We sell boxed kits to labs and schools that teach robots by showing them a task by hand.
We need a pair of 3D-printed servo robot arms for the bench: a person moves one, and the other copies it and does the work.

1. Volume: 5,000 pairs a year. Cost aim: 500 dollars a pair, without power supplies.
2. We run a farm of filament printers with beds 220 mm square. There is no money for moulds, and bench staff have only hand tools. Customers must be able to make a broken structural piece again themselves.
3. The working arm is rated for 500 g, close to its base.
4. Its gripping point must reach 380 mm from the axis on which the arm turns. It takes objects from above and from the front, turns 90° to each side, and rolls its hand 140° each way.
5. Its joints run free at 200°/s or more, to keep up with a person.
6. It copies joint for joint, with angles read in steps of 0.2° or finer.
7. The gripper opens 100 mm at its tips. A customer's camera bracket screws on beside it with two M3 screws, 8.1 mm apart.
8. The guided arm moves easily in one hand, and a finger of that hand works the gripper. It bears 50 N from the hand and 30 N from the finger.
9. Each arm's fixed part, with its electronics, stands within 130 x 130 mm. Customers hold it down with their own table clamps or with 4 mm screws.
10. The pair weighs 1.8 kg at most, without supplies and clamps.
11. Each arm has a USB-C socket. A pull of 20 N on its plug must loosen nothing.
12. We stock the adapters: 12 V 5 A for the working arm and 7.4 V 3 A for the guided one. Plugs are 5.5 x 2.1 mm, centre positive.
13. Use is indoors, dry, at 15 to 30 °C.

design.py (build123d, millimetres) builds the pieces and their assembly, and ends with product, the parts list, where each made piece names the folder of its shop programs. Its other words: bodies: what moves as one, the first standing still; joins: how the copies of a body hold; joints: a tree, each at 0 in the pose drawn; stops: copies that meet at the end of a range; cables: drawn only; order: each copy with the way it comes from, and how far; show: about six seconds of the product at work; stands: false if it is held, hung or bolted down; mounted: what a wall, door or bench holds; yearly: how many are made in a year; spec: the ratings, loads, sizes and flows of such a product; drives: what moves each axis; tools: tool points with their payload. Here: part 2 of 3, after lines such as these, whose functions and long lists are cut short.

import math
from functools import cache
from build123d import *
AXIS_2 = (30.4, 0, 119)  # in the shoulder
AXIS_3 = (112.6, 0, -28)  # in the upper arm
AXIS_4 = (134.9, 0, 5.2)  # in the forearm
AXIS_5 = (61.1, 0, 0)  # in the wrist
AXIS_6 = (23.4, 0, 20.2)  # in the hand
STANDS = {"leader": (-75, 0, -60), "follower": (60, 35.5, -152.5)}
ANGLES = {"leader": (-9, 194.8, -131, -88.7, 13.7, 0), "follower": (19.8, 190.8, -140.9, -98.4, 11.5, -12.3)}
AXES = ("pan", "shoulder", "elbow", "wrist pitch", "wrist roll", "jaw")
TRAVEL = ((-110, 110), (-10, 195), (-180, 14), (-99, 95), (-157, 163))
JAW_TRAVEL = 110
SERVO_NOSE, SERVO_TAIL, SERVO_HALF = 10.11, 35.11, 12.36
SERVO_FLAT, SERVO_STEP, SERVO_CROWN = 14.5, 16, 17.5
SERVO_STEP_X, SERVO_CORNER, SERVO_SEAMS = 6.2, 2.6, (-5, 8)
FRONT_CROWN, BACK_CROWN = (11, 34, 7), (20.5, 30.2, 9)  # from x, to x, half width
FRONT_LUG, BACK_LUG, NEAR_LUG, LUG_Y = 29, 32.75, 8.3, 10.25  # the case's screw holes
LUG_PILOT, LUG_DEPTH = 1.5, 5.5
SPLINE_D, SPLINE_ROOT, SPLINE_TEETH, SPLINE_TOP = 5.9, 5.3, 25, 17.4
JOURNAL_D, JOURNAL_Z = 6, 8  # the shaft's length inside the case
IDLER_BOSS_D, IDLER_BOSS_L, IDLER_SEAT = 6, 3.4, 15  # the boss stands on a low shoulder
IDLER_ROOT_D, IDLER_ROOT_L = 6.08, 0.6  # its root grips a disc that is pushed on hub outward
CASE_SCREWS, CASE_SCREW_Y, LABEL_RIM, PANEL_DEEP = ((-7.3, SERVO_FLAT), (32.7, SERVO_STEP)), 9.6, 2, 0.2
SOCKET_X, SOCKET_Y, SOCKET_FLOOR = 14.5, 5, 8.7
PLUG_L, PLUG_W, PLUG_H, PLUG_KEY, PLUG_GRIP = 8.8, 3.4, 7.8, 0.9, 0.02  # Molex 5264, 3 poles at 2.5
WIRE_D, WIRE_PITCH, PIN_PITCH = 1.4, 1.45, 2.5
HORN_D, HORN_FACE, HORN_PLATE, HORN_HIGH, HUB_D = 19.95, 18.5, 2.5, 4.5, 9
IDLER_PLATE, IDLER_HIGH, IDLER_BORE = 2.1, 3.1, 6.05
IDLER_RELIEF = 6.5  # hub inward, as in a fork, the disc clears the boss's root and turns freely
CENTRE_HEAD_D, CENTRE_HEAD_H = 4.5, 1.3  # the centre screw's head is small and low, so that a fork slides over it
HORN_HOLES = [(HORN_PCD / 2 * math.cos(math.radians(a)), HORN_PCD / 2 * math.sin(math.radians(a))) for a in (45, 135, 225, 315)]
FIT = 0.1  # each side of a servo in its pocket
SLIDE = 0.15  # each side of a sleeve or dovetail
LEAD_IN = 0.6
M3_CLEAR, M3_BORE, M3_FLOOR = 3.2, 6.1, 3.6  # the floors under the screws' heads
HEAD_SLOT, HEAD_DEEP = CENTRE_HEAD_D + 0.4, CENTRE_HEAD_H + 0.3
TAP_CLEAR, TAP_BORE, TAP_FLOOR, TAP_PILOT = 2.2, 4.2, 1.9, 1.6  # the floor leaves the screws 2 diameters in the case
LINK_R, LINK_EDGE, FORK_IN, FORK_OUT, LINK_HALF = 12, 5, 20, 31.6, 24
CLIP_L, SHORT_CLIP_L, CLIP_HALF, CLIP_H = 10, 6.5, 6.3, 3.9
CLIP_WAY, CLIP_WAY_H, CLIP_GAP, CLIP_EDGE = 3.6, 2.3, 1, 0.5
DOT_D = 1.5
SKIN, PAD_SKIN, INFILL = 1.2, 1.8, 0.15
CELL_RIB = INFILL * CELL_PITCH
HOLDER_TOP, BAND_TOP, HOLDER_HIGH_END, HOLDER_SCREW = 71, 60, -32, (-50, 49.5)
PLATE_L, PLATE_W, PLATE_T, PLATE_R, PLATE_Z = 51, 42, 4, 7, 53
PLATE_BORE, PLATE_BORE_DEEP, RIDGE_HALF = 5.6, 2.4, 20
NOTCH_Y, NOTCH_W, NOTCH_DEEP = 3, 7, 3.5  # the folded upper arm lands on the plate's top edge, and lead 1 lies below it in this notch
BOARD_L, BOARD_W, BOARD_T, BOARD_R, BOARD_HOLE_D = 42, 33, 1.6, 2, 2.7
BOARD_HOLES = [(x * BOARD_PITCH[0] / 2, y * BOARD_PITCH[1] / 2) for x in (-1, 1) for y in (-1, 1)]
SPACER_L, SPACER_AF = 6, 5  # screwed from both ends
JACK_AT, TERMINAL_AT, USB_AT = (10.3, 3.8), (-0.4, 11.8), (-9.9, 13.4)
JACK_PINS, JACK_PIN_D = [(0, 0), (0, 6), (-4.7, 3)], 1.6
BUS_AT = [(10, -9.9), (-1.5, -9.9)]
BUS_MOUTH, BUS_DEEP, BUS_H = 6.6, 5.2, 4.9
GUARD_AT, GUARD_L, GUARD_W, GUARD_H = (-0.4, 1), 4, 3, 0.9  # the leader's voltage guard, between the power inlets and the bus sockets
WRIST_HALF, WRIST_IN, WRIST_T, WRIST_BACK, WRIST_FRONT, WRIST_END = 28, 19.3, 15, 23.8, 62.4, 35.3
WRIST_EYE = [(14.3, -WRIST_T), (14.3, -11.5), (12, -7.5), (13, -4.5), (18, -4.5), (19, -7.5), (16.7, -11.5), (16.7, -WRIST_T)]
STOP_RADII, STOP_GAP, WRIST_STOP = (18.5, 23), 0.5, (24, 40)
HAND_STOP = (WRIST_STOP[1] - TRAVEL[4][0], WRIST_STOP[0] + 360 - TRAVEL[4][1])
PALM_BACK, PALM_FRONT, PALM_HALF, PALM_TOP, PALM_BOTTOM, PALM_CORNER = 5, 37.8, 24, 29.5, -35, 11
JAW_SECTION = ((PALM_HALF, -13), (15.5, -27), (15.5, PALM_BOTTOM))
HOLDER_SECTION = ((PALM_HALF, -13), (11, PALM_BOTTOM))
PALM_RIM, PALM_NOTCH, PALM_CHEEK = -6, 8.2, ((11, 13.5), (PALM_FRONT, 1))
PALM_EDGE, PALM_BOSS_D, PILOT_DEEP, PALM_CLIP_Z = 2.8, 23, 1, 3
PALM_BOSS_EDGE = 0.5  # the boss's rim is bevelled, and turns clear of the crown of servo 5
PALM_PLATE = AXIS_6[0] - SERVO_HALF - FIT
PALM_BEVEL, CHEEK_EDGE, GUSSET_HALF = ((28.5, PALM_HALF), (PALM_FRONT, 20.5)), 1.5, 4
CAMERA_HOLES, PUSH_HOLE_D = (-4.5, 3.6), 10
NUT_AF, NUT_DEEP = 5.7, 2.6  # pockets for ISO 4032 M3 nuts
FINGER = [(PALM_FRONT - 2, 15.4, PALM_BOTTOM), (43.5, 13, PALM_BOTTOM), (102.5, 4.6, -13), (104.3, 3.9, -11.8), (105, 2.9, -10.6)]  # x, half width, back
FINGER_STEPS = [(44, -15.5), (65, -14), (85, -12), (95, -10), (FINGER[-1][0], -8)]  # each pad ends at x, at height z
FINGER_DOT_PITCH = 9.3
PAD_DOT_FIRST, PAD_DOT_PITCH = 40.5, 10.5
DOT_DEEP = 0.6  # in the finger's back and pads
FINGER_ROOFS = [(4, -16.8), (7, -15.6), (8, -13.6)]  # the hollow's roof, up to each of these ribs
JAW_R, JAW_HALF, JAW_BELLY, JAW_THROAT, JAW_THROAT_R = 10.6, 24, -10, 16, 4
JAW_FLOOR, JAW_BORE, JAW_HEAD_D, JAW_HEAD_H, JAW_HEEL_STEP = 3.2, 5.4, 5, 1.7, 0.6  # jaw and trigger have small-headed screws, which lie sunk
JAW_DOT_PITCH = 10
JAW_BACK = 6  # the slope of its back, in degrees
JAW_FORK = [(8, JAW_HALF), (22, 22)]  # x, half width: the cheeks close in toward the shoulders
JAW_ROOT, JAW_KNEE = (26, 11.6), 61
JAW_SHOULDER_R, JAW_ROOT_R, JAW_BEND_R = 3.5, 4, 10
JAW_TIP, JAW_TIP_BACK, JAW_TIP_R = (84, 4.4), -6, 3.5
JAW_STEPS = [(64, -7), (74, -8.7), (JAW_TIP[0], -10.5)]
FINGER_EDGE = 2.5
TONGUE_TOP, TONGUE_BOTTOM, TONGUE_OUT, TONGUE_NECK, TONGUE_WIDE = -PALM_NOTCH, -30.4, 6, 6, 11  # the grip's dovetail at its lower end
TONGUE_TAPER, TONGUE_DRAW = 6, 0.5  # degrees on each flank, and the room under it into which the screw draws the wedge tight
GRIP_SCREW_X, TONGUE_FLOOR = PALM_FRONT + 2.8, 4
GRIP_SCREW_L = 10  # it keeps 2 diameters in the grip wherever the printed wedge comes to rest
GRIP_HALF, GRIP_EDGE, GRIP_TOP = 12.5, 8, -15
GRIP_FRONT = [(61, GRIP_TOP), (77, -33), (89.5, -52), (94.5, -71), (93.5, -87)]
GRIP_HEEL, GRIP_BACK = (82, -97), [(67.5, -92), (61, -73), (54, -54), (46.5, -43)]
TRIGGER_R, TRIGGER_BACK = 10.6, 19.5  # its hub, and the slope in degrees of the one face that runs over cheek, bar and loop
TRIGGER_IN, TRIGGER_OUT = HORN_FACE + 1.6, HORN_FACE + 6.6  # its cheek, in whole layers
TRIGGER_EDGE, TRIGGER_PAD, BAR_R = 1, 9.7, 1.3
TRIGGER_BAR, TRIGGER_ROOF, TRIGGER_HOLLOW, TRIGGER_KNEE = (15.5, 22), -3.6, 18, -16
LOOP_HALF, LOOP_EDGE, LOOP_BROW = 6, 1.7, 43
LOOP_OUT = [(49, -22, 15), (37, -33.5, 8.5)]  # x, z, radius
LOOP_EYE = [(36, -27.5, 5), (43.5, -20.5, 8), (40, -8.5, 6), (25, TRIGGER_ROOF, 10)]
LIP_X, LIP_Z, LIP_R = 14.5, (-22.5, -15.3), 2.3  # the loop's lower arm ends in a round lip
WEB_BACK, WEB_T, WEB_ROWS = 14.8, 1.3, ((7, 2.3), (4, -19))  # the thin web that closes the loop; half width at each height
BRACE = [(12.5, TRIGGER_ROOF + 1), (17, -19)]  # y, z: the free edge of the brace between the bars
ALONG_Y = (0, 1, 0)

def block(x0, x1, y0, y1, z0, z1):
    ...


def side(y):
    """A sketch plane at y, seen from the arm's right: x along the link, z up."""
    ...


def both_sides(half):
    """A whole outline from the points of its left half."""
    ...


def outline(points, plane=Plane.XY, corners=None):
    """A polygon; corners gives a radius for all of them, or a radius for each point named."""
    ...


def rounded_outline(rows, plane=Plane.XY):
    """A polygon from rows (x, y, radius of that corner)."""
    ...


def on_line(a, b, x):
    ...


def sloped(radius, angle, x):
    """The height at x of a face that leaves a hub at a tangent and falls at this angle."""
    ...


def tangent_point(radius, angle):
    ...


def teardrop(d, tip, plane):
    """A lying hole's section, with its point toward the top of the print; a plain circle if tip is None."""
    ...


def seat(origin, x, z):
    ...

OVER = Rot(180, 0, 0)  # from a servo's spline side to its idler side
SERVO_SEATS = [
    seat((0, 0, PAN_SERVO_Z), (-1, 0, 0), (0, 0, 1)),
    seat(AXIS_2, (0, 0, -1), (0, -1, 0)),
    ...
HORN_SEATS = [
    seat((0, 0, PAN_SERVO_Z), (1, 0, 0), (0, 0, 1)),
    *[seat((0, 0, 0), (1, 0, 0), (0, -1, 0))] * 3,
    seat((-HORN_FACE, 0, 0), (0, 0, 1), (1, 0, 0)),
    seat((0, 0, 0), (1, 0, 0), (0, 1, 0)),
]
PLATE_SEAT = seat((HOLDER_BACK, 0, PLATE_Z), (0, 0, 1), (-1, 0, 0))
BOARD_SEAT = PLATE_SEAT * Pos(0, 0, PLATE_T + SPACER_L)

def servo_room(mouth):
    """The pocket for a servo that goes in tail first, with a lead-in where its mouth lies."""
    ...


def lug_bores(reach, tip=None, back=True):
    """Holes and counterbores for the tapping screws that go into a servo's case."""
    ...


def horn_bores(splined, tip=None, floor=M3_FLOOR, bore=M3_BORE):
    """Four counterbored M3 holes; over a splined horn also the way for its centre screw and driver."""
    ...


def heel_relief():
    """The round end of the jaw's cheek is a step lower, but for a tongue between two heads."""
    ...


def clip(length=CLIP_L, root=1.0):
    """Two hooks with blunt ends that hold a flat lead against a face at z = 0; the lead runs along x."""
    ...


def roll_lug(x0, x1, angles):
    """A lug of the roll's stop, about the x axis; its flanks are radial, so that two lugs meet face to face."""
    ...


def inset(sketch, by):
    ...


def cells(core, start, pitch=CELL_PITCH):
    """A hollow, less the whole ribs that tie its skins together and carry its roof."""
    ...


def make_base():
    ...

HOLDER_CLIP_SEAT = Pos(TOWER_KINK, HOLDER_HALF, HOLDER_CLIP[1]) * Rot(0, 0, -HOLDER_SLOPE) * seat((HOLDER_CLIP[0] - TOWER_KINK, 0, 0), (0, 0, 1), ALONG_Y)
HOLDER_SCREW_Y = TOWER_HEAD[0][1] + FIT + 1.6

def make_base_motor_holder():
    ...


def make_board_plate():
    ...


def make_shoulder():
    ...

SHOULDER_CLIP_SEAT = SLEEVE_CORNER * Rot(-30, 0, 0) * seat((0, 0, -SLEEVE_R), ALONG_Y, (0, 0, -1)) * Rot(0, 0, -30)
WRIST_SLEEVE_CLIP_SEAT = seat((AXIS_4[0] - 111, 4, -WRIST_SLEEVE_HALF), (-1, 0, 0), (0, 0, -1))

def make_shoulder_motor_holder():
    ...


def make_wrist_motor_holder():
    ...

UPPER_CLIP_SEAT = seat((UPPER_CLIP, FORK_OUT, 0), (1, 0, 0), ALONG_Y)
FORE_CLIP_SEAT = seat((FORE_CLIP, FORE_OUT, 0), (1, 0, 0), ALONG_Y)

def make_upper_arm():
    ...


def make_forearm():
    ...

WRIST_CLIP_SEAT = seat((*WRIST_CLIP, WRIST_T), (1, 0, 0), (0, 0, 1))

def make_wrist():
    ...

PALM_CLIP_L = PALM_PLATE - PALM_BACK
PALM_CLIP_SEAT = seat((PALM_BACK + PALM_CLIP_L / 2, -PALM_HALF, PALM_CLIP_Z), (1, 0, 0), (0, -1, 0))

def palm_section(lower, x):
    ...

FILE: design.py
@cache
def palm(lower):
    """What both hands share: a back plate on the horn of servo 5, and an open-topped pocket for servo 6."""
    plate = PALM_PLATE
    with BuildPart() as hand:
        extrude(palm_section(lower, PALM_BACK), PALM_FRONT - PALM_BACK)
        fillet(hand.faces().sort_by(Axis.X)[0].edges(), PALM_EDGE)
        chamfer(hand.faces().sort_by(Axis.X)[-1].edges(), 1.5)
        # Above the rim stand only the back plate, with its round edge, and the left cheek, with a bevel along its top.
        with BuildPart(mode=Mode.SUBTRACT):
            add(block(plate - PALM_EDGE, 50, -30, 30, PALM_RIM, 40))
            cheek = lambda z: [(SERVO_STEP, PALM_RIM), (PALM_HALF + 1, PALM_RIM), (PALM_HALF + 1, z - CHEEK_EDGE - 1), (PALM_HALF - CHEEK_EDGE, z), (SERVO_STEP, z)]
            loft([outline(cheek(z), Plane.YZ.offset(x)) for x, z in ((PALM_BACK, PALM_CHEEK[0][1]), *PALM_CHEEK)], ruled=True, mode=Mode.SUBTRACT)
            with BuildPart(mode=Mode.SUBTRACT) as back:
                extrude(palm_section(lower, 0), plate)
                fillet(back.faces().sort_by(Axis.X)[-1].edges(), PALM_EDGE)
        # Both sides are bevelled toward the front.
        for way in (1, -1):
            extrude(outline([(x, way * y) for x, y in (*PALM_BEVEL, (PALM_FRONT, PALM_HALF))]), 40, both=True, mode=Mode.SUBTRACT)
        add(block(plate, 50, -PALM_NOTCH, PALM_NOTCH, -PALM_NOTCH, 0), mode=Mode.SUBTRACT)  # the driver's way to the roll screws
        add(SERVO_SEATS[5] * servo_room(-SERVO_NOSE) & block(plate, 50, -30, 30, -40, PALM_CHEEK[0][1]), mode=Mode.SUBTRACT)
        add(SERVO_SEATS[5] * servo_room(AXIS_6[2] - PALM_RIM) & block(plate, 50, -30, SERVO_STEP, -40, PALM_RIM), mode=Mode.SUBTRACT)
        add(SERVO_SEATS[5] * lug_bores(30, 180), mode=Mode.SUBTRACT)
        with Locations(seat((AXIS_6[0], 0, PALM_BOTTOM), (1, 0, 0), (0, 0, -1))):  # a rod through this hole pushes the servo out
            Hole(PUSH_HOLE_D / 2, -PALM_BOTTOM)
        # A boss on a gusset centres the hand on its horn; a lug beside it ends the roll.
        add(roll_lug(WRIST_FRONT - AXIS_5[0] + STOP_GAP, PALM_BACK + PALM_EDGE, HAND_STOP))
        extrude(outline([(0, 1 - PALM_BOSS_D / 2), (PALM_BACK, 1 - PALM_BOSS_D / 2), (PALM_BACK, -PALM_BOSS_D / 2 - PALM_BACK), (0, -PALM_BOSS_D / 2)], Plane.XZ), GUSSET_HALF, both=True)
        with BuildSketch(Plane.YZ.offset(-PILOT_DEEP)):
            Circle(PALM_BOSS_D / 2)
        extrude(amount=PALM_BACK + PILOT_DEEP)
        with Locations(seat((-PILOT_DEEP, 0, 0), ALONG_Y, (-1, 0, 0))):
            CounterBoreHole(HEAD_SLOT / 2, HORN_D / 2 + SLIDE, PILOT_DEEP, PILOT_DEEP + HEAD_DEEP)
        chamfer(hand.faces().sort_by(Axis.X)[0].inner_wires()[0].edges(), 0.4)
        chamfer(hand.faces().sort_by(Axis.X)[0].outer_wire().edges(), PALM_BOSS_EDGE)
        for y, z in HORN_HOLES:
            face = Plane(origin=(0, y, z), x_dir=(0, 0, 1), z_dir=(1, 0, 0))
            extrude(teardrop(M3_CLEAR, None, face), M3_FLOOR, mode=Mode.SUBTRACT)
            extrude(teardrop(M3_BORE, 0, face.offset(M3_FLOOR)), plate, mode=Mode.SUBTRACT)
        add(PALM_CLIP_SEAT * clip(PALM_CLIP_L, PALM_EDGE + 1))
    return hand.part


def stepped(start, steps):
    """A finger's gripping face, from its root to its tip."""
    starts = [start, *(x for x, z in steps[:-1])]
    return [p for x0, (x1, z) in zip(starts, steps) for p in ((x0, z), (x1, z))]


def finger(rows, face):
    """A tapered finger through rows (x, half width, z of its back), with a rounded back and a stepped gripping face."""
    way = math.copysign(1, rows[0][2] - face[0][1])
    beyond = face[-1][1] - way
    with BuildPart() as f:
        loft([outline([(half, beyond), (half, z), (-half, z), (-half, beyond)], Plane.YZ.offset(x), {(half, z): FINGER_EDGE, (-half, z): FINGER_EDGE}) for x, half, z in rows], ruled=True)
        extrude(outline([*face, (face[-1][0], beyond - way), (face[0][0], beyond - way)], Plane.XZ), 20, both=True, mode=Mode.SUBTRACT)
    return f.part


def make_fixed_jaw():
    knee, tip = FINGER[1:3]
    slope = (tip[2] - knee[2]) / (tip[0] - knee[0])
    back = lambda x: PALM_BOTTOM + slope * max(x - knee[0], 0)
    rear, root, end = (PALM_BACK + PALM_EDGE + k * FINGER_DOT_PITCH for k in (0, 3, FINGER_ROOFS[-1][0]))
    roof = stepped(rear, [(rear + k * FINGER_DOT_PITCH, z) for k, z in FINGER_ROOFS])
    rows = [(root, *FINGER[0][1:]), knee, (end, knee[1] + (tip[1] - knee[1]) * (end - knee[0]) / (tip[0] - knee[0]), back(end))]
    with BuildPart() as core:
        extrude(inset(palm_section(JAW_SECTION, rear), SKIN), root - rear)
        add(finger([(x, half - SKIN - 0.1, z + SKIN + 0.1) for x, half, z in rows], [(root, 0), (end, 0)]))
        extrude(outline([*roof, (end, 40), (rear, 40)], Plane.XZ), 30, both=True, mode=Mode.SUBTRACT)
    with BuildPart() as jaw:
        add(palm(JAW_SECTION))
        add(finger(FINGER, stepped(FINGER[0][0], FINGER_STEPS)))
        # Palm and finger are hollow under the servo, and the back plate round its boss.
        with BuildPart(mode=Mode.SUBTRACT):
            add(cells(core.part, Plane.YZ.offset(rear), FINGER_DOT_PITCH))
            with Locations((AXIS_6[0], 0, 0)):
                Cylinder(PUSH_HOLE_D / 2 + CELL_RIB, 80, mode=Mode.SUBTRACT)
        upper = both_sides([(LINK_R - 1, LINK_R), (PALM_RIM, LINK_R), (PALM_RIM, PALM_HALF - 2), (PALM_TOP - 9.5, PALM_HALF - 2), (PALM_TOP - 2.1, PALM_HALF - 8.5)])
        extrude(outline([(y, z) for z, y in upper], Plane.YZ.offset(PALM_BACK + SKIN)), PALM_PLATE - PALM_BACK - 2 * SKIN, mode=Mode.SUBTRACT)
        # A camera's bracket is screwed through the cheek into two nuts, which servo 6 keeps in their pockets; they come with the camera.
        (x0, z0), (x1, z1) = PALM_CHEEK
        for z in CAMERA_HOLES:
            wall = side(SERVO_CROWN + 0.3).shift_origin((AXIS_6[0], SERVO_CROWN + 0.3, z))
            extrude(teardrop(M3_CLEAR, None, wall), PALM_HALF, dir=ALONG_Y, mode=Mode.SUBTRACT)
            with BuildSketch(wall):
                RegularPolygon(NUT_AF / 2, 6, major_radius=False, rotation=math.degrees(math.atan2(z1 - z0, x1 - x0)))
            extrude(amount=NUT_DEEP, dir=ALONG_Y, mode=Mode.SUBTRACT)
        # Rows of small holes in the finger's sides, back and pads.
        for x in (PAD_DOT_FIRST + PAD_DOT_PITCH * k for k in range(5)):
            with Locations((x, 0, next(z for stop, z in FINGER_STEPS if x < stop))):
                Hole(DOT_D / 2, DOT_DEEP)
        for x in (50.5 + FINGER_DOT_PITCH * k for k in range(5)):
            extrude(teardrop(DOT_D, 90, Plane.XZ.shift_origin((x, 0, back(x) + 5.5))), 20, both=True, mode=Mode.SUBTRACT)
        with Locations(*[seat((x, 0, back(x)), ALONG_Y, (slope * (x > knee[0]), 0, -1)) for x in (39 + FINGER_DOT_PITCH * k for k in range(7))]):
            Hole(DOT_D / 2, DOT_DEEP)
    return jaw.part


def jaw_back(x):
    return sloped(JAW_R, JAW_BACK, x)


def make_moving_jaw():
    root, knee, pad = JAW_ROOT[0], JAW_KNEE, JAW_STEPS[0][1]
    tangent, shoulder = tangent_point(JAW_R, JAW_BACK), JAW_FORK[1][0]
    plan = both_sides([(-JAW_R - 1, JAW_HALF), *JAW_FORK, JAW_ROOT, JAW_TIP])
    radii = {JAW_FORK[0][0]: JAW_BEND_R, shoulder: JAW_SHOULDER_R, root: JAW_ROOT_R, JAW_TIP[0]: JAW_TIP_R}
    bend = (knee, jaw_back(knee))
    beyond = on_line(bend, (JAW_TIP[0], JAW_TIP_BACK), JAW_TIP[0] + 1)
    profile = [(-20, -JAW_R), (0, -JAW_R), (shoulder, JAW_BELLY), *stepped(root + 2, JAW_STEPS)[:-1], (beyond[0], JAW_STEPS[-1][1]), beyond, bend, (-20, jaw_back(-20))]
    gap = both_sides([(-20, HORN_FACE), (JAW_THROAT, HORN_FACE)])
    with BuildPart() as jaw:
        # Fork and shank are one body: the shoulders slope into the shank, and one round edge runs along the back.
        extrude(outline(plan, corners={p: radii[p[0]] for p in plan if p[0] in radii}), 20, both=True)
        extrude(outline(profile, Plane.XZ, {bend: JAW_BEND_R}), 30, both=True, mode=Mode.INTERSECT)
        back = [f for f in jaw.faces() if f.normal_at().Z > 0.5]
        fillet([e for f in back for e in f.edges() if abs(e.center().Y) > 1 or e.center().X > JAW_STEPS[1][0]], FINGER_EDGE)
        with BuildSketch(Plane.XZ):
            with BuildLine():
                Polyline((0, -JAW_R), (0, -20), (-20, -20), (-20, 20), (tangent[0], 20), tangent)
                ThreePointArc(tangent, (-JAW_R, 0), (0, -JAW_R))
            make_face()
        extrude(amount=30, both=True, mode=Mode.SUBTRACT)
        extrude(outline(gap, corners={p: JAW_THROAT_R for p in gap if p[0] > 0}), 20, both=True, mode=Mode.SUBTRACT)
        extrude(outline([(-HORN_FACE - LEAD_IN, -JAW_R), (HORN_FACE + LEAD_IN, -JAW_R), (HORN_FACE, 1.5 - JAW_R), (-HORN_FACE, 1.5 - JAW_R)], Plane.YZ), JAW_THROAT - JAW_THROAT_R, both=True, mode=Mode.SUBTRACT)
        # The shank is hollow; the bar, which carries the servo's whole torque, is not.
        shank = [JAW_ROOT, on_line(JAW_ROOT, JAW_TIP, knee)]
        core = finger([(x, half - SKIN, jaw_back(x) - SKIN) for x, half in shank], [(x, pad + PAD_SKIN) for x, _ in shank])
        add(cells(core, Plane.YZ.offset(root), JAW_DOT_PITCH), mode=Mode.SUBTRACT)
        add(HORN_SEATS[5] * Rot(0, 0, -90) * horn_bores(True, None, JAW_FLOOR, JAW_BORE), mode=Mode.SUBTRACT)
        add(HORN_SEATS[5] * OVER * horn_bores(False, None, JAW_FLOOR, JAW_BORE), mode=Mode.SUBTRACT)
        for turn in (Location(), OVER):
            add(HORN_SEATS[5] * turn * heel_relief(), mode=Mode.SUBTRACT)
        # Rows of small holes in the finger's sides and back.
        for x in (30 + JAW_DOT_PITCH * k for k in range(4)):
            extrude(teardrop(DOT_D, -90, Plane.XZ.shift_origin((x, 0, jaw_back(x) - 4.5))), 20, both=True, mode=Mode.SUBTRACT)
        for x, floor in ((27.5, 4.8), (37.5, 4), (66, -1)):
            with Locations((x, 0, JAW_R)):
                Hole(DOT_D / 2, JAW_R - floor)
    return jaw.part


def tongue(bottom, beyond=0.0):
    """The dovetail on the leader holder's front, which widens upward; beyond gives its slot room in front, but none on the flanks."""
    with BuildPart() as wedge:
        for z in (bottom, TONGUE_TOP):
            neck = TONGUE_NECK / 2 + (z - TONGUE_BOTTOM) * math.tan(math.radians(TONGUE_TAPER))
            flare = (TONGUE_WIDE - TONGUE_NECK) / 2 * (1 + beyond / TONGUE_OUT)
            with BuildSketch(Plane.XY.offset(z)):
                add(outline(both_sides([(PALM_FRONT - 1.5, neck), (PALM_FRONT, neck), (PALM_FRONT + TONGUE_OUT + beyond, neck + flare)])))
        loft()
    return wedge.part


GRIP_SCREW_Z = TONGUE_BOTTOM + TONGUE_FLOOR


def make_leader_holder():
    with BuildPart() as holder:
        add(palm(HOLDER_SECTION))
        add(tongue(TONGUE_BOTTOM))
        with Locations((GRIP_SCREW_X, 0, TONGUE_TOP)):  # the grip's screw goes down through the tongue
            CounterBoreHole(TAP_CLEAR / 2, TAP_BORE / 2, TONGUE_TOP - GRIP_SCREW_Z, TONGUE_TOP - TONGUE_BOTTOM)
    return holder.part


def make_grip():
    floor = TONGUE_BOTTOM - TONGUE_DRAW
    with BuildPart() as grip:
        with BuildSketch(Plane.XZ):
            with BuildLine():
                Polyline((20, -37), (20, GRIP_TOP), GRIP_FRONT[0])
                Spline(*GRIP_FRONT, GRIP_HEEL, *GRIP_BACK, (PALM_FRONT - 4, -37), (20, -37))
            make_face()
        extrude(amount=GRIP_HALF, both=True)
        fillet([e for f in grip.faces().filter_by(Axis.Y) for e in f.edges() if e.center().X > 21], GRIP_EDGE)
        # The screw draws the slot up its wedge, whose flanks pull the grip's back against the holder.
        add(block(0, PALM_FRONT, -20, 20, -50, 0), mode=Mode.SUBTRACT)
        add(tongue(floor, 2 * SLIDE), mode=Mode.SUBTRACT)
        with Locations((GRIP_SCREW_X, 0, floor)):
            Hole(TAP_PILOT / 2, GRIP_SCREW_L - TONGUE_FLOOR + 0.5)
    return grip.part


def make_trigger():
    near, far = TRIGGER_BAR
    top = lambda x: (x, sloped(TRIGGER_R, TRIGGER_BACK, x))
    heel, lip = ((LIP_X, z) for z in LIP_Z)
    sole, floor = on_line(heel, LOOP_OUT[-1], far), on_line(lip, LOOP_EYE[0], far)
    loop = [(*top(near), 0), (*top(LOOP_BROW), 2.5), *LOOP_OUT, (*heel, LIP_R), (*lip, LIP_R), *LOOP_EYE, (near, TRIGGER_ROOF, 2)]
    upper = [loop[0], (*top(far), BAR_R), (far, TRIGGER_ROOF, BAR_R), loop[-1]]
    lower = [(*on_line(lip, floor, near), 1.6), (*floor, BAR_R), (*sole, BAR_R), (*on_line(heel, sole, near), BAR_R)]
    cheek = [(*tangent_point(TRIGGER_R, TRIGGER_BACK), 0), *upper[1:3], (TRIGGER_HOLLOW, TRIGGER_ROOF, 1.5), (*on_line(lip, floor, TRIGGER_HOLLOW), 3),
             *lower[1:], (near, TRIGGER_KNEE, 2), (*tangent_point(-TRIGGER_R, TRIGGER_BACK), 0)]
    blend = TRIGGER_IN - HORN_FACE
    with BuildPart() as trigger:
        # The cheek on the horn: round edges outside, a hollow-fronted leg, and a relief that blends into the horn's pad and the leg.
        with BuildSketch(side(HORN_FACE)):
            Circle(TRIGGER_R)
            add(rounded_outline(cheek))
        extrude(amount=TRIGGER_OUT - HORN_FACE, dir=ALONG_Y)
        fillet(trigger.faces().sort_by(Axis.Y)[-1].edges(), TRIGGER_EDGE)
        with BuildPart(mode=Mode.SUBTRACT):
            extrude(rounded_outline([(-20, 0, 0), (near, 0, 0), (near, TRIGGER_IN, blend), (-20, TRIGGER_IN, 0)]), 40, both=True)
            pad = [(0, 0, 0), (TRIGGER_PAD, 0, 0), (TRIGGER_PAD, TRIGGER_IN, blend), (20, TRIGGER_IN, 0), (20, TRIGGER_OUT, 0), (0, TRIGGER_OUT, 0)]
            revolve(rounded_outline(pad), Axis.Y, mode=Mode.SUBTRACT)
        # Two bars, braced at the leg, reach across to the finger loop.
        for bar in (upper, lower):
            extrude(rounded_outline(bar, side(LOOP_HALF / 2)), HORN_FACE - LOOP_HALF / 2, dir=ALONG_Y)
        extrude(outline([*BRACE, *((HORN_FACE, z) for _, z in reversed(BRACE))], Plane.YZ.offset(near)), WEB_T, dir=(1, 0, 0))
        # The loop is a hook with round edges, whose lower arm ends in a lip; a thin web, set back behind the finger, closes it.
        with BuildPart():
            extrude(rounded_outline(loop, Plane.XZ), LOOP_HALF, both=True)
            fillet([e for f in faces().filter_by(Axis.Y) for e in f.edges()], LOOP_EDGE)
        extrude(outline([*WEB_ROWS, *((-y, z) for y, z in reversed(WEB_ROWS))], Plane.YZ.offset(WEB_BACK)), WEB_T, dir=(1, 0, 0))
        add(HORN_SEATS[5] * horn_bores(True, None, JAW_FLOOR, JAW_BORE), mode=Mode.SUBTRACT)
    return trigger.part


def make_driver_board():
    with BuildPart() as board:
        with BuildSketch():
            RectangleRounded(BOARD_L, BOARD_W, BOARD_R)
            with Locations(*BOARD_HOLES):
                Circle(BOARD_HOLE_D / 2, mode=Mode.SUBTRACT)
            with Locations(JACK_AT), Locations(*JACK_PINS):
                Circle(JACK_PIN_D / 2, mode=Mode.SUBTRACT)
        extrude(amount=BOARD_T)
    return board.part


# ================================================================ Bought pieces
def plug_section(more=0.0):
    """A bus plug from above; two bevelled corners key it."""
    a, b = PLUG_W / 2 + more, PLUG_L / 2 + more
    return [(a, -b), (a, b), (PLUG_KEY - a, b), (-a, b - PLUG_KEY), (-a, PLUG_KEY - b), (PLUG_KEY - a, -b)]


def spline_section(more=0.0):
    """25 teeth on a diameter of 5.9."""
    radii = [SPLINE_D / 2 + more, SPLINE_ROOT / 2 + more]
    return [(radii[k % 2] * math.cos(math.pi * k / SPLINE_TEETH), radii[k % 2] * math.sin(math.pi * k / SPLINE_TEETH)) for k in range(2 * SPLINE_TEETH)]


def make_servo_case():
    plan = both_sides([(-SERVO_NOSE, SERVO_HALF - SERVO_CORNER), (SERVO_CORNER - SERVO_NOSE, SERVO_HALF), (SERVO_TAIL, SERVO_HALF)])
    radii = {p: 2 if p[0] > 0 else 1.5 for p in plan}
    with BuildPart() as case:
        extrude(outline(plan, corners=radii), SERVO_STEP, both=True)
        for way in (1, -1):
            with BuildSketch(Plane.XY.offset(way * SERVO_FLAT)):
                Circle(HORN_D / 2 + 0.7)
                with Locations((SERVO_STEP_X, 0)):
                    Rectangle(20, 30, align=(Align.MAX, Align.CENTER))
            extrude(amount=way * 2, mode=Mode.SUBTRACT)
        for way, (x0, x1, half) in ((1, FRONT_CROWN), (-1, BACK_CROWN)):
            extrude(outline(both_sides([(x0, half), (x1, half)]), Plane.XY.offset(way * SERVO_STEP)), SERVO_CROWN - SERVO_STEP, dir=(0, 0, way))
            chamfer(case.edges().group_by(Axis.Z)[-1 if way > 0 else 0], 0.7)
            panel = both_sides([(x0 + LABEL_RIM, half - LABEL_RIM), (x1 - LABEL_RIM, half - LABEL_RIM)])  # each crown has a sunk panel
            extrude(outline(panel, Plane.XY.offset(way * SERVO_CROWN)), PANEL_DEEP, dir=(0, 0, -way), mode=Mode.SUBTRACT)
        # The seams of the three shells.
        inside = offset(outline(plan, corners=radii), -0.2, mode=Mode.PRIVATE)
        with BuildSketch(*[Plane.XY.offset(z) for z in SERVO_SEAMS]):
            add(outline(plan))
            add(inside, mode=Mode.SUBTRACT)
        extrude(amount=0.25, mode=Mode.SUBTRACT)
        # Behind: the idler's boss, a notch and the two bus sockets. In front: the shaft's bore and four case screws.
        with Locations((0, 0, -SERVO_FLAT)):
            Cylinder(HUB_D / 2, IDLER_SEAT - SERVO_FLAT, align=(Align.CENTER, Align.CENTER, Align.MAX))
        with Locations((0, 0, -IDLER_SEAT)):
            Cylinder(IDLER_BOSS_D / 2, IDLER_BOSS_L, align=(Align.CENTER, Align.CENTER, Align.MAX))
            Cylinder(IDLER_ROOT_D / 2, IDLER_ROOT_L, align=(Align.CENTER, Align.CENTER, Align.MAX))
        with Locations(OVER * Pos(0, 0, HORN_FACE)):
            Hole(1.25, 5)
        add(block(-SERVO_NOSE, -6, -1.1, 1.1, -SERVO_FLAT, -SERVO_FLAT + 2.5), mode=Mode.SUBTRACT)
        for y in (-SOCKET_Y, SOCKET_Y):
            extrude(outline(plug_section(-PLUG_GRIP), Plane(origin=(SOCKET_X, y, -SERVO_STEP))), SERVO_STEP - SOCKET_FLOOR, mode=Mode.SUBTRACT)
        with Locations((0, 0, SERVO_FLAT)):
            CounterBoreHole(JOURNAL_D / 2 + 0.03, 6, 0.7, SERVO_FLAT - JOURNAL_Z)
        heads = [Pos(x, y, z) for x, z in CASE_SCREWS for y in (-CASE_SCREW_Y, CASE_SCREW_Y)]
        with Locations(*heads):
            Hole(1.4, 1.2)
        with Locations(*[head * Pos(0, 0, -1.2) for head in heads]):
            add(pan_screw(1.4, 1, 2.5, 1, (0.2, 1)))
        for turn, far in ((Location(), FRONT_LUG), (OVER, BACK_LUG)):
            with Locations(*[turn * Pos(x, y, SERVO_STEP) for x in (NEAR_LUG, far) for y in (-LUG_Y, LUG_Y)]):
                Hole(LUG_PILOT / 2, LUG_DEPTH)
    return case.part


def make_servo_output():
    shoulder = HORN_FACE - HORN_HIGH
    with BuildPart() as shaft:
        with Locations((0, 0, JOURNAL_Z + 0.05)):
            Cylinder(JOURNAL_D / 2, shoulder - JOURNAL_Z - 0.05, align=(Align.CENTER, Align.CENTER, Align.MIN))
        extrude(outline(spline_section(), Plane.XY.offset(shoulder)), SPLINE_TOP - shoulder)
        with Locations((0, 0, SPLINE_TOP)):
            Hole(1.5, 7)
    return shaft.part


def horn(plate, high):
    """A disc with four M3 threads, whose face lies at HORN_FACE and whose hub points to the servo."""
    with BuildPart() as disc:
        with Locations((0, 0, HORN_FACE)):
            Cylinder(HORN_D / 2, plate, align=(Align.CENTER, Align.CENTER, Align.MAX))
            chamfer(disc.edges().filter_by(GeomType.CIRCLE), 0.2)
            Cylinder(HUB_D / 2, high, align=(Align.CENTER, Align.CENTER, Align.MAX))
        with Locations(*[(x, y, HORN_FACE) for x, y in HORN_HOLES]):
            Hole(1.5, plate)
    return disc.part


def make_splined_horn():
    with BuildPart() as disc:
        add(horn(HORN_PLATE, HORN_HIGH))
        extrude(outline(spline_section(0.01), Plane.XY.offset(SPLINE_TOP)), -HORN_HIGH, mode=Mode.SUBTRACT)
        with Locations((0, 0, HORN_FACE)):
            Hole(M3_CLEAR / 2)
    return disc.part


def make_idler_horn():
    with BuildPart() as disc:
        add(horn(IDLER_PLATE, IDLER_HIGH))
        with Locations((0, 0, HORN_FACE)):
            Hole(IDLER_BORE / 2)
        with Locations(Pos(0, 0, HORN_FACE - IDLER_HIGH) * OVER):
            Hole(IDLER_RELIEF / 2, IDLER_HIGH - IDLER_PLATE)
    return disc.part


def pan_screw(d, length, head_d, head_h, tip):
    """A pan head screw with a cross recess; tip is the length and end diameter of its point."""
    with BuildPart() as screw:
        with BuildSketch(Plane.XZ):
            with BuildLine():
                Polyline((0.28 * head_d, head_h), (0, head_h), (0, -length), (tip[1] / 2, -length), (d / 2, tip[0] - length), (d / 2, 0), (head_d / 2, 0), (head_d / 2, 0.42 * head_h))
                RadiusArc((head_d / 2, 0.42 * head_h), (0.28 * head_d, head_h), -0.75 * head_h)
            make_face()
        revolve(axis=Axis.Z)
        with BuildSketch(Plane.XY.offset(head_h)):
            Rectangle(0.5 * head_d, 0.12 * head_d)
            Rectangle(0.12 * head_d, 0.5 * head_d)
        extrude(amount=-0.6 * head_h, mode=Mode.SUBTRACT)
    return screw.part


def make_horn_screw():
    return pan_screw(3, 6, 5.6, 2.4, (0.36, 2.3))  # ISO 7045 M3 x 6


def make_jaw_screw():
    return pan_screw(3, 6, JAW_HEAD_D, JAW_HEAD_H, (0.36, 2.3))

def make_centre_screw():
    return pan_screw(3, 6, CENTRE_HEAD_D, CENTRE_HEAD_H, (0.36, 2.3))


def make_tapping_screw():
    return pan_screw(2, 6, 3.8, 1.66, (1.6, 0.4))


def make_grip_screw():
    return pan_screw(2, GRIP_SCREW_L, 3.8, 1.66, (1.6, 0.4))


def make_board_screw():
    return pan_screw(2.5, 4, 5, 2.1, (0.3, 1.9))  # ISO 7045 M2.5 x 4


def make_spacer():
    with BuildPart() as spacer:
        with BuildSketch():
            RegularPolygon(SPACER_AF / 2, 6, major_radius=False)
            Circle(2.5 / 2, mode=Mode.SUBTRACT)
        extrude(amount=SPACER_L)
    return spacer.part


def make_bus_plug():
    with BuildPart() as plug:
        extrude(outline(plug_section()), PLUG_H)
        with Locations(*[(0, k * PIN_PITCH, PLUG_H) for k in (-1, 0, 1)]):
            Hole(0.8, 1.5)
    return plug.part


# The plug in the board's socket, whose mouth faces -y.
BUS_PLUG_SEAT = seat((0, BUS_DEEP - BUS_MOUTH, BUS_H / 2), (0, 0, 1), (0, -1, 0))


def make_bus_socket():
    with BuildPart() as socket:
        add(block(-4.95, 4.95, -BUS_MOUTH, 1.3, 0, BUS_H))
        extrude(outline(plug_section(-PLUG_GRIP), Plane(BUS_PLUG_SEAT)), BUS_DEEP, mode=Mode.SUBTRACT)
    return socket.part


def make_power_jack():
    mouth = seat((0, 13.7, 6.5), (1, 0, 0), ALONG_Y)
    with BuildPart() as jack:
        add(block(-4.5, 4.5, 10.2, 13.7, 0, 11))
        with BuildSketch(side(-0.7)):
            Rectangle(9, 6.5, align=(Align.CENTER, Align.MIN))
            with Locations((0, 6.5)):
                Circle(4)
        extrude(amount=11, dir=ALONG_Y)
        with BuildSketch(mouth):  # takes a plug of 5.5 x 2.1
            Circle(3.15)
            Circle(1, mode=Mode.SUBTRACT)
        extrude(amount=-9, mode=Mode.SUBTRACT)
    return jack.part


def make_power_terminal():
    with BuildPart() as terminal:
        extrude(outline([(-3.1, 0), (4.5, 0), (4.5, 5.5), (2.8, 9), (-2.3, 9), (-3.1, 5.5)], Plane.YZ), 3.5, both=True)
        for x in (-1.75, 1.75):
            add(block(x - 1.2, x + 1.2, 0, 4.5, 1.5, 4.5), mode=Mode.SUBTRACT)
            with Locations((x, 0, 9)):
                Hole(1.35, 1.5)
    return terminal.part


def make_voltage_guard():
    with BuildPart() as guard:
        add(block(-GUARD_L / 2, GUARD_L / 2, -GUARD_W / 2, GUARD_W / 2, 0, GUARD_H))
    return guard.part


def make_usb_socket():
    with BuildPart() as socket:
        with BuildSketch(side(-3.65)), Locations((0, 1.63)):
            RectangleRounded(8.94, 3.26, 1.2)
        extrude(amount=7.3, dir=ALONG_Y)
        with BuildSketch(side(3.65)), Locations((0, 1.63)):  # USB Type-C receptacle: 8.34 x 2.56, with its tongue
            RectangleRounded(8.34, 2.56, 1.2)
            Rectangle(6.7, 0.7, mode=Mode.SUBTRACT)
        extrude(amount=6.2, dir=(0, -1, 0), mode=Mode.SUBTRACT)
    return socket.part


# ================================================================ The two arms, copy by copy
LINKS = ("base", "shoulder", "upper arm", "forearm", "wrist", "hand", "jaw")
RATIOS = {"leader": (191, 345, 191, 147, 147, 147), "follower": (345,) * 6}
VOLTS = {"leader": 7.4, "follower": 12}
# Rated and stall torque (N m) and free speed (degrees a second) by voltage and gear ratio.
# The figures for 1:191 and 1:147 are scaled from those for 1:345
SERVO_DATA = {(12, 345): (0.98, 2.94, 270), (7.4, 345): (0.5, 1.9, 310), (7.4, 191): (0.28, 1.05, 560), (7.4, 147): (0.21, 0.81, 730)}
TURNS_ABOUT = [(0, 0, 1), (0, -1, 0), (0, -1, 0), (0, -1, 0), (1, 0, 0), (0, -1, 0)]


def link_frames(arm):
    x, y, heading = STANDS[arm]
    frames = [Pos(x, y, 0) * Rot(0, 0, heading)]
    for origin, about, angle in zip(((0, 0, 0), AXIS_2, AXIS_3, AXIS_4, AXIS_5, AXIS_6), TURNS_ABOUT, ANGLES[arm]):
        frames.append(frames[-1] * Location(origin, about, angle))
    return frames


FRAMES = {arm: link_frames(arm) for arm in STANDS}


def point(frame, p=(0, 0, 0)):
    return (frame * Pos(p)).position


def direction(frame, d):
    return (point(frame, d) - frame.position).normalized()


def listed(v, digits=3):
    return [round(c, digits) for c in v]


def body(arm, link):
    return f"{arm} {LINKS[link]}" if link else "table"


def servo_name(arm, k):
    return f"Servo {'12V' if VOLTS[arm] == 12 else '7V4'} {RATIOS[arm][k]}"


def joint_name(arm, k):
    return f"{arm} {'trigger' if (arm, k) == ('leader', 5) else AXES[k]}"


def moves(arm, *angles):
    """The joints' values for the links' angles."""
    zeros = (-90 - STANDS[arm][2], 0, 0, 0, 0, ANGLES[arm][5])
    return {joint_name(arm, k): round(zeros[k] + angle - ANGLES[arm][k], 1) for k, angle in enumerate(angles)}


def clear_of(arm, k):
    move = moves(arm, 0, 180 if AXES[k] == "elbow" else 90, 0, 0, -90)
    move.pop(joint_name(arm, k), None)
    return {**moves(next(other for other in STANDS if other != arm), 0), **move}


copies, joins, order, joints, drives, stops = [], [], [], [], [], []


def places(piece):
    return [place for name, _, place in copies if name.rpartition("-")[0] == piece]


def build(arm):
    """Places every copy of one arm, in the order in which it is put together."""
    frames, title = FRAMES[arm], arm.capitalize()

    def copy(piece, link, place=Location()):
        copies.append((f"{piece}-{len(places(piece)) + 1}", body(arm, link), frames[link] * place))
        return copies[-1][0]

    def step(names, link, place, way, travel):
        return {"put": names, "from": listed(direction(frames[link] * place, way), 6), "travel": travel}

    def screws(piece, link, place, spots, z, travel=22):
        return step([copy(piece, link, place * Pos(x, y, z)) for x, y in spots], link, place, (0, 0, 1), travel)

    def lug_screws(k, travel=22):
        faces = [(Location(), FRONT_LUG), (OVER, BACK_LUG)][:1 if k == 4 else 2]
        return [screws("Tapping screw", k, SERVO_SEATS[k] * turn, [(x, -LUG_Y), (x, LUG_Y)], SERVO_STEP + FIT + TAP_FLOOR, travel) for turn, x in faces]

    def horn_screws(k, turns=(Location(), OVER)):
        piece, floor = ("Jaw screw", JAW_FLOOR) if k == 5 else ("Horn screw", M3_FLOOR)
        return [screws(piece, k + 1, HORN_SEATS[k] * turn, HORN_HOLES, HORN_FACE + floor) for turn in turns]

    def servo(k):
        """The steps that dress a servo: the servo itself, its horn with the centre screw, its plugs."""
        case, output = copy(f"{servo_name(arm, k)} case", k, SERVO_SEATS[k]), copy(f"{servo_name(arm, k)} output", k + 1, HORN_SEATS[k])
        steps = [{"put": [case, output]}, step([copy("Splined horn", k + 1, HORN_SEATS[k])], k, SERVO_SEATS[k], (0, 0, 1), 10),
                 screws("Centre screw", k + 1, HORN_SEATS[k], [(0, 0)], HORN_FACE, 12)]
        if (arm, k) == ("leader", 5):  # the trigger leaves this idler bare, hub outward
            idler = copy("Idler horn", k, SERVO_SEATS[k] * Pos(0, 0, -IDLER_SEAT - HORN_FACE))
            joins.append([idler, case, "press"])  # pushed home onto the boss's root, 0.03 tight
            steps.append(step([idler], k, SERVO_SEATS[k], (0, 0, -1), 8))
        plugs = [copy("Bus plug", k, SERVO_SEATS[k] * plug_seat(y)) for y in ((-SOCKET_Y,) if k == 5 else (-SOCKET_Y, SOCKET_Y))]
        joins.extend([plug, case, "press"] for plug in plugs)  # a plug holds by its sprung contacts and a friction ramp
        steps.append(step(plugs, k, SERVO_SEATS[k], (0, 0, -1), 10))
        name = joint_name(arm, k)
        low, high = (limit - ANGLES[arm][k] for limit in TRAVEL[k]) if k < 5 else (0, JAW_TRAVEL)
        joints.append({"name": name, "type": "hinge", "on": body(arm, k), "moves": body(arm, k + 1), "at": listed(frames[k + 1].position),
                       "axis": listed(direction(frames[k + 1], TURNS_ABOUT[k]), 6), "range": listed((low, high), 1), "after": clear_of(arm, k)})
        drives.append({"joint": name, "by": [case, output], **dict(zip(("rated", "peak", "speed"), SERVO_DATA[VOLTS[arm], RATIOS[arm][k]])), "brake": False})
        return steps

    def servo_in(k):
        order.append({"group": f"{arm} servo {k + 1}", "steps": servo(k)})
        return [step([f"@{arm} servo {k + 1}"], k, SERVO_SEATS[k], (-1, 0, 0), 60), *lug_screws(k, 45 if k == 0 else 22)]

    def idler_on(k):
        """An idler goes on last, on a greased boss and with its holes in line with the horn's; the fork then traps it."""
        return step([copy("Idler horn", k + 1, HORN_SEATS[k] * OVER)], k, SERVO_SEATS[k], (0, 0, -1), 8)

    def fork_on(piece, k, turns=(Location(), OVER), way=(1, 0, 0)):
        idler = [idler_on(k)] if len(turns) == 2 else []
        return [*idler, step([copy(piece, k + 1)], k + 1, Location(), way, 50), *horn_screws(k, turns)]

    # The board on its plate.
    plate, board = copy("Board plate", 0, PLATE_SEAT), copy("Driver board", 0, BOARD_SEAT)
    top = BOARD_SEAT * Pos(0, 0, BOARD_T)
    parts = [copy("Power jack", 0, top * Pos(JACK_AT)), copy("Power terminal", 0, top * Pos(TERMINAL_AT)), copy("USB socket", 0, top * Pos(USB_AT)),
             *[copy("Bus socket", 0, top * Pos(at)) for at in BUS_AT]]
    if arm == "leader":  # the follower's 12 V plug fits this arm's jack too
        parts.append(copy("Voltage guard", 0, top * Pos(GUARD_AT)))
    plug = copy("Bus plug", 0, BOARD_PLUG_SEAT)
    joins.extend([*([part, board, "solder"] for part in parts), [plug, parts[3], "press"]])
    order.append({"group": f"{arm} board", "steps": [{"put": [board]}, step(parts, 0, top, (0, 0, 1), 15), step([plug], 0, top, (0, -1, 0), 12)]})
    order.append({"group": f"{arm} plate", "steps": [
        {"put": [plate]}, screws("Spacer", 0, PLATE_SEAT, BOARD_HOLES, PLATE_T), screws("Board screw", 0, PLATE_SEAT * OVER, BOARD_HOLES, -PLATE_BORE_DEEP),
        step([f"@{arm} board"], 0, top, (0, 0, 1), 20), screws("Board screw", 0, top, BOARD_HOLES, 0)]})

    # The wrist with servo 5, which gets its horn once it is in; then the hand, screwed on from inside before servo 6 fills it.
    unit, *dress = servo(4)
    wrist, hand = copy(f"{title} wrist", 4), copy("Leader holder" if arm == "leader" else "Fixed jaw", 5)
    stops.extend({"joint": joint_name(arm, 4), "at": round(limit - ANGLES[arm][4], 1), "between": [hand, wrist]} for limit in TRAVEL[4])
    steps = [{"put": [wrist]}, step(unit["put"], 4, Location(), ALONG_Y, 55), *lug_screws(4), *dress]
    steps += [step([hand], 5, Location(), (1, 0, 0), 20), screws("Horn screw", 5, HORN_SEATS[4], HORN_HOLES, HORN_FACE + M3_FLOOR, 45)]
    if arm == "leader":
        steps += [step([copy("Grip", 5)], 5, Location(), (0, 0, -1), 30), screws("Grip screw", 5, Location(), [(GRIP_SCREW_X, 0)], GRIP_SCREW_Z)]
    steps += servo_in(5)
    steps += fork_on("Trigger", 5, (Location(),)) if arm == "leader" else fork_on("Moving jaw", 5, way=(0, 0, 1))
    order.append({"group": f"{arm} wrist", "steps": steps})

    # The arm, from the base out.
    steps = [{"put": [copy(f"{title} base", 0)]}, *servo_in(0)]
    holder = copy(f"{title} base motor holder", 0)
    steps.append(step([holder], 0, Location(), (0, 0, 1), 45))
    steps += [screws("Tapping screw", 0, seat((HOLDER_SCREW[0], 0, HOLDER_SCREW[1]), (1, 0, 0), (0, way, 0)), [(0, 0)], HOLDER_SCREW_Y) for way in (1, -1)]
    steps.append(step([f"@{arm} plate"], 0, Location(), ALONG_Y, 55))
    joins.append([plate, holder, "snap"])
    steps += fork_on(f"{title} shoulder", 0)
    steps += [step([copy(f"{title} shoulder motor holder", 1, SERVO_SEATS[1])], 1, Location(), (0, 0, 1), 35), *servo_in(1)]
    steps += [*fork_on(f"{title} upper arm", 1), *servo_in(2), *fork_on(f"{title} forearm", 2)]
    steps += [step([copy(f"{title} wrist motor holder", 3, SERVO_SEATS[3])], 3, Location(), (1, 0, 0), 35), *servo_in(3)]
    # The wrist slides onto its horns in line with the forearm, and is then swung down.
    swing = {"at": listed(frames[4].position), "axis": listed(direction(frames[4], TURNS_ABOUT[3]), 6), "angle": -ANGLES[arm][3]}
    steps += [idler_on(3), {**step([f"@{arm} wrist"], 3, Location(), (1, 0, 0), 40), "turn": swing}, *horn_screws(3)]
    order.extend([{"group": arm, "steps": steps}, {"put": [f"@{arm}"], "from": [-1 if arm == "leader" else 1, 0, 0], "travel": 250}])


def plug_seat(y):
    return seat((SOCKET_X, y, -SOCKET_FLOOR), (1, 0, 0), (0, 0, -1))


BOARD_PLUG_SEAT = BOARD_SEAT * Pos(*BUS_AT[0], BOARD_T) * BUS_PLUG_SEAT
for each in STANDS:
    build(each)


# ================================================================ Bus leads
PLUG_EXIT = seat((0, 0, PLUG_H), (0, 0, 1), (-1, 0, 0))
NOTCH_SEAT = PLATE_SEAT * seat((PLATE_L / 2 - NOTCH_DEEP, NOTCH_Y, PLATE_T / 2), (0, 0, -1), (1, 0, 0))
EYE_SEAT = seat(((WRIST_EYE[3][0] + WRIST_EYE[4][0]) / 2, (WRIST_HALF + WRIST_IN) / 2, WRIST_EYE[2][1]), (0, -1, 0), (0, 0, 1))


def free(stretch):
    return [(link, Pos(*p), None) for link, *p in SLACK[stretch]]


def plugged(k, y):
    """Where a lead leaves a plug in servo k + 1."""
    return [(k, SERVO_SEATS[k] * plug_seat(y) * PLUG_EXIT, "plug")]


def clipped(link, place, length=CLIP_L):
    """A lead's way through a clip."""
    return [(link, place * Pos(x, 0, CLIP_WAY_H / 2), "clip") for x in (-length / 2, length / 2)]


# Where the leads hang between plugs and clips, by link. The loop over each joint holds all that its travel takes, so that nothing is drawn through a clip:
# pan 86 mm for a way of 80, shoulder 53 for 47, elbow 47 for 41, wrist pitch 66 for 53, wrist roll 86 for 80. The loops' depth
SLACK = {
    "leader board": [(0, -79.5, -28.5, 62), (0, -77.5, -40, 52), (0, -76, -42, 35), (0, -73, -35, 20), (0, -70, -23, 13), (0, -65, -8, 15), (0, -52, -2, 16.5), (0, -34, -2, 17), (0, -22, -3.5, 21.5)],
    "follower board": [(0, -82.5, -24.5, 66.5), (0, -86.5, -23, 71.5), (0, -86.5, -11, 72.5), (0, -81, -0.5, 74.5)],
    "shaft": [(0, -56.5, 3, 78.5), (0, -45, 1, 72), (0, -44.5, 1.5, 45), (0, -44, 0, 25), (0, -34, -2.5, 18.5), (0, -25, -2.5, 21)],
    "under servo 1": [(0, -19.5, 5.5, 23), (0, -24, 10, 23), (0, -24.5, 16, 28), (0, -26, 21.5, 34.5)],
    "pan": [(0, -30, 22.5, 65.5), (1, -15, 16.5, 80.5), (1, -12, 7, 84), (1, -3.5, 2.5, 86.5), (1, 5.5, 6.5, 87.5), (1, 10.5, 18.5, 88.5)],
    "servo 2 in": [(1, 28, 29.5, 99), (1, 33.5, 26.5, 102)],
    "shoulder": [(1, 27.5, 24, 103), (1, 31, 31, 104), (2, -2, 39.5, 2.5)],
    "upper arm": [(2, 50, 33.5, 1), (2, 86, 30.5, 3), (2, 107, 28, 5), (2, 112.5, 31.5, -1.5), (2, 110.5, 31.5, -10), (2, 111, 27, -14.5)],
    "elbow": [(2, 116.5, 28.5, -13.5), (2, 119, 34, -21.5)],
    "forearm": [(3, 40, 31, 0), (3, 60, 26.5, 0), (3, 88, 28.5, 0)],
    "servo 4 in": [(3, 119.5, 25.5, 1)],
    "leader wrist": [(3, 122, 27.5, 9), (4, 9, 37.5, 8.5), (4, 12.5, 28, 25), (4, 13.5, 15, 29), (4, 11.5, 6.5, 22.5), (4, 16.5, 2, 5), (4, 19.5, 11, -2.5)],
    "follower wrist": [(3, 118.5, 28, 11.5), (3, 122, 36, 14), (3, 130, 43.5, 10), (3, 130.5, 43.5, -5)],
    "eye": [(4, 18, 15, -6)],
    "leader servo 5": [(4, 18, 13, 9), (4, 16, 6, 20.5), (4, 19, -2, 23), (4, 25.5, -6, 19.5)],
    "follower servo 5": [(4, 19.5, 12, 9), (4, 17, 6.5, 18.5), (4, 16.5, -2, 26), (4, 20.5, -8.5, 25), (4, 27.5, -7.5, 18.5)],
    "leader roll": [(4, 58, -8, 21), (4, 61.5, -20, 30), (4, 55, -28.5, 25.5), (4, 48, -28, 14), (4, 50, -26, 5), (4, 56, -25, -0.5)],
    "follower roll": [(4, 50, -9.5, 17), (4, 50.5, -17.5, 16), (4, 48, -26, 8.5), (4, 43, -34, -2.5), (4, 45.5, -39.5, -13), (4, 53, -37.5, -14.5), (4, 57.5, -28, -5.5)],
    "servo 6 in": [(5, 18.5, -25.5, 3.5), (5, 24.5, -23.5, 4.5)],
}


def routes(arm):
    board = [(0, BOARD_PLUG_SEAT * PLUG_EXIT, "plug")]
    # The follower's leads 1 and 5 take the notch and the eye; the leader's go round the outside.
    notch = clipped(0, NOTCH_SEAT, PLATE_T) + free("shaft") if arm == "follower" else []
    eye = clipped(4, EYE_SEAT, WRIST_HALF - WRIST_IN) + free("eye") if arm == "follower" else []
    return [
        board + free(f"{arm} board") + notch + plugged(0, SOCKET_Y),
        plugged(0, -SOCKET_Y) + free("under servo 1") + clipped(0, HOLDER_CLIP_SEAT) + free("pan")
        + clipped(1, SERVO_SEATS[1] * SHOULDER_CLIP_SEAT, SHORT_CLIP_L) + free("servo 2 in") + plugged(1, SOCKET_Y),
        plugged(1, -SOCKET_Y) + free("shoulder") + clipped(2, UPPER_CLIP_SEAT) + free("upper arm") + plugged(2, -SOCKET_Y),
        plugged(2, SOCKET_Y) + free("elbow") + clipped(3, FORE_CLIP_SEAT) + free("forearm")
        + clipped(3, SERVO_SEATS[3] * WRIST_SLEEVE_CLIP_SEAT, SHORT_CLIP_L) + free("servo 4 in") + plugged(3, SOCKET_Y),
        plugged(3, -SOCKET_Y) + free(f"{arm} wrist") + eye + plugged(4, -SOCKET_Y),
        plugged(4, SOCKET_Y) + free(f"{arm} servo 5") + clipped(4, WRIST_CLIP_SEAT) + free(f"{arm} roll")
        + clipped(5, PALM_CLIP_SEAT, PALM_CLIP_L) + free("servo 6 in") + plugged(5, -SOCKET_Y),
    ]


def lead(arm, route):
    """The three wires of a flat lead: data, supply and ground. It lies flat in clips, and twists evenly between them."""
    frames = [FRAMES[arm][link] * place for link, place, _ in route]
    at = [frame.position for frame in frames]
    ways = [direction(frames[i], (1, 0, 0)) if kind else ((at[i + 1] - at[i]).normalized() + (at[i] - at[i - 1]).normalized()).normalized() for i, (_, _, kind) in enumerate(route)]
    ways[-1] = -ways[-1]
    across, held = [direction(frames[0], ALONG_Y)], 0
    for i in range(1, len(route)):
        mean = ways[i - 1] + ways[i]
        across.append((across[-1] - mean * (2 * across[-1].dot(mean) / mean.dot(mean))).normalized())
        if route[i][2]:
            flat = direction(frames[i], ALONG_Y)
            twist = math.degrees(math.atan2(across[i].cross(flat).dot(ways[i]), across[i].dot(flat)))
            twist = twist if route[i][2] == "plug" else (twist + 90) % 180 - 90
            for j in range(held + 1, i + 1):
                across[j] = across[j].rotate(Axis((0, 0, 0), ways[j]), twist * (j - held) / (i - held))
            held = i
    return [{"d": WIRE_D, "finish": f"{colour} plastic",
             "through": [[body(arm, link), listed(p + a * k * (PIN_PITCH if kind == "plug" else WIRE_PITCH), 2), listed(w)] for (link, _, kind), p, a, w in zip(route, at, across, ways)]}
            for k, colour in zip((-1, 0, 1), ("white", "#c81e28", "black"))]


if __name__ == "__main__":
    base, base_holder, plate, shoulder = make_base(), make_base_motor_holder(), make_board_plate(), make_shoulder()
    shoulder_holder, upper_arm, forearm, wrist_holder, wrist = make_shoulder_motor_holder(), make_upper_arm(), make_forearm(), make_wrist_motor_holder(), make_wrist()
    case, output, splined_horn, idler_horn, plug = make_servo_case(), make_servo_output(), make_splined_horn(), make_idler_horn(), make_bus_plug()
    horn_screw, centre_screw, tapping_screw, board_screw, spacer = make_horn_screw(), make_centre_screw(), make_tapping_screw(), make_board_screw(), make_spacer()
    jaw_screw = make_jaw_screw()
    board, jack, terminal, usb_socket, bus_socket = make_driver_board(), make_power_jack(), make_power_terminal(), make_usb_socket(), make_bus_socket()
    assembly = Compound(children=[
        places("Leader base")[0] * base,  # Leader base-1
        places("Leader base motor holder")[0] * base_holder,  # Leader base motor holder-1
        places("Leader shoulder")[0] * shoulder,  # Leader shoulder-1
        places("Leader shoulder motor holder")[0] * shoulder_holder,  # Leader shoulder motor holder-1
        places("Leader upper arm")[0] * upper_arm,  # Leader upper arm-1
        places("Leader forearm")[0] * forearm,  # Leader forearm-1
        places("Leader wrist motor holder")[0] * wrist_holder,  # Leader wrist motor holder-1
        places("Leader wrist")[0] * wrist,  # Leader wrist-1
        places("Follower base")[0] * base,  # Follower base-1
        places("Follower base motor holder")[0] * base_holder,  # Follower base motor holder-1
        places("Follower shoulder")[0] * shoulder,  # Follower shoulder-1
        places("Follower shoulder motor holder")[0] * shoulder_holder,  # Follower shoulder motor holder-1
        places("Follower upper arm")[0] * upper_arm,  # Follower upper arm-1
        places("Follower forearm")[0] * forearm,  # Follower forearm-1
        places("Follower wrist motor holder")[0] * wrist_holder,  # Follower wrist motor holder-1
        places("Follower wrist")[0] * wrist,  # Follower wrist-1
        places("Leader holder")[0] * make_leader_holder(),  # Leader holder-1
        places("Grip")[0] * make_grip(),  # Grip-1
        places("Trigger")[0] * make_trigger(),  # Trigger-1
        places("Fixed jaw")[0] * make_fixed_jaw(),  # Fixed jaw-1
        places("Moving jaw")[0] * make_moving_jaw(),  # Moving jaw-1
        *[place * case for place in places("Servo 12V 345 case")],  # Servo 12V 345 case
        *[place * output for place in places("Servo 12V 345 output")],  # Servo 12V 345 output
        *[place * case for place in places("Servo 7V4 345 case")],  # Servo 7V4 345 case
        *[place * output for place in places("Servo 7V4 345 output")],  # Servo 7V4 345 output
        *[place * case for place in places("Servo 7V4 191 case")],  # Servo 7V4 191 case
        *[place * output for place in places("Servo 7V4 191 output")],  # Servo 7V4 191 output
        *[place * case for place in places("Servo 7V4 147 case")],  # Servo 7V4 147 case
        *[place * output for place in places("Servo 7V4 147 output")],  # Servo 7V4 147 output
        *[place * splined_horn for place in places("Splined horn")],  # Splined horn
        *[place * idler_horn for place in places("Idler horn")],  # Idler horn
        *[place * horn_screw for place in places("Horn screw")],  # Horn screw
        *[place * jaw_screw for place in places("Jaw screw")],  # Jaw screw
        *[place * centre_screw for place in places("Centre screw")],  # Centre screw
        *[place * tapping_screw for place in places("Tapping screw")],  # Tapping screw
        places("Grip screw")[0] * make_grip_screw(),  # Grip screw-1
        *[place * plug for place in places("Bus plug")],  # Bus plug
        *[place * plate for place in places("Board plate")],  # Board plate
        *[place * board for place in places("Driver board")],  # Driver board
        *[place * jack for place in places("Power jack")],  # Power jack
        *[place * terminal for place in places("Power terminal")],  # Power terminal
        *[place * usb_socket for place in places("USB socket")],  # USB socket
        places("Voltage guard")[0] * make_voltage_guard(),  # Voltage guard-1
        *[place * bus_socket for place in places("Bus socket")],  # Bus socket
        *[place * spacer for place in places("Spacer")],  # Spacer
        *[place * board_screw for place in places("Board screw")],  # Board screw
    ])

WHITE, ORANGE, BLUE = "white plastic", "#f06400 plastic", "#00a2e8 plastic"


def printed(name, finish):
    return {"folder": name.lower().replace(" ", "_"), "material": "PLA", "finish": finish}


def tapped(d, pitch, x, y, z0, z1):
    return {"male": False, "d": d, "pitch": pitch, "from": listed((x, y, z0)), "to": listed((x, y, z1))}


def servo_pieces(arm, k):
    bought = f"Feetech STS3215 serial bus servo {VOLTS[arm]:g} V, gears 1:{RATIOS[arm][k]}, 12-bit magnetic encoder, {2.7 if VOLTS[arm] == 12 else 2.5} A stalled"
    return {f"{servo_name(arm, k)} case": {"bought": bought, "material": "PA6-GF30", "finish": "black plastic", "grams": 53.3},
            f"{servo_name(arm, k)} output": {"bought": bought, "material": "brass C360", "finish": "brass", "grams": 1.7, "threads": [tapped(3, 0.5, 0, 0, SPLINE_TOP, SPLINE_TOP - 7)]}}


def load(name, newtons, frame, at, way=None):
    """A force at a point of a link, along way in the link's axes, or straight down."""
    return {"on": name, "newtons": newtons, "at": listed(point(frame, at)), "way": listed(direction(frame, way)) if way else [0, 0, -1]}


def pose(seconds, *angles):
    return {"move": {**moves("leader", *angles), **moves("follower", *angles)}, "seconds": seconds}


product = {
    "name": "SO-101 leader and follower robot arms",
    "yearly": 5000,
    "pieces": {
        **{f"{arm} {name}": printed(name, finish) for arm, finish in (("Leader", WHITE), ("Follower", ORANGE))
           for name in ("base", "base motor holder", "shoulder", "shoulder motor holder", "upper arm", "forearm", "wrist motor holder", "wrist")},
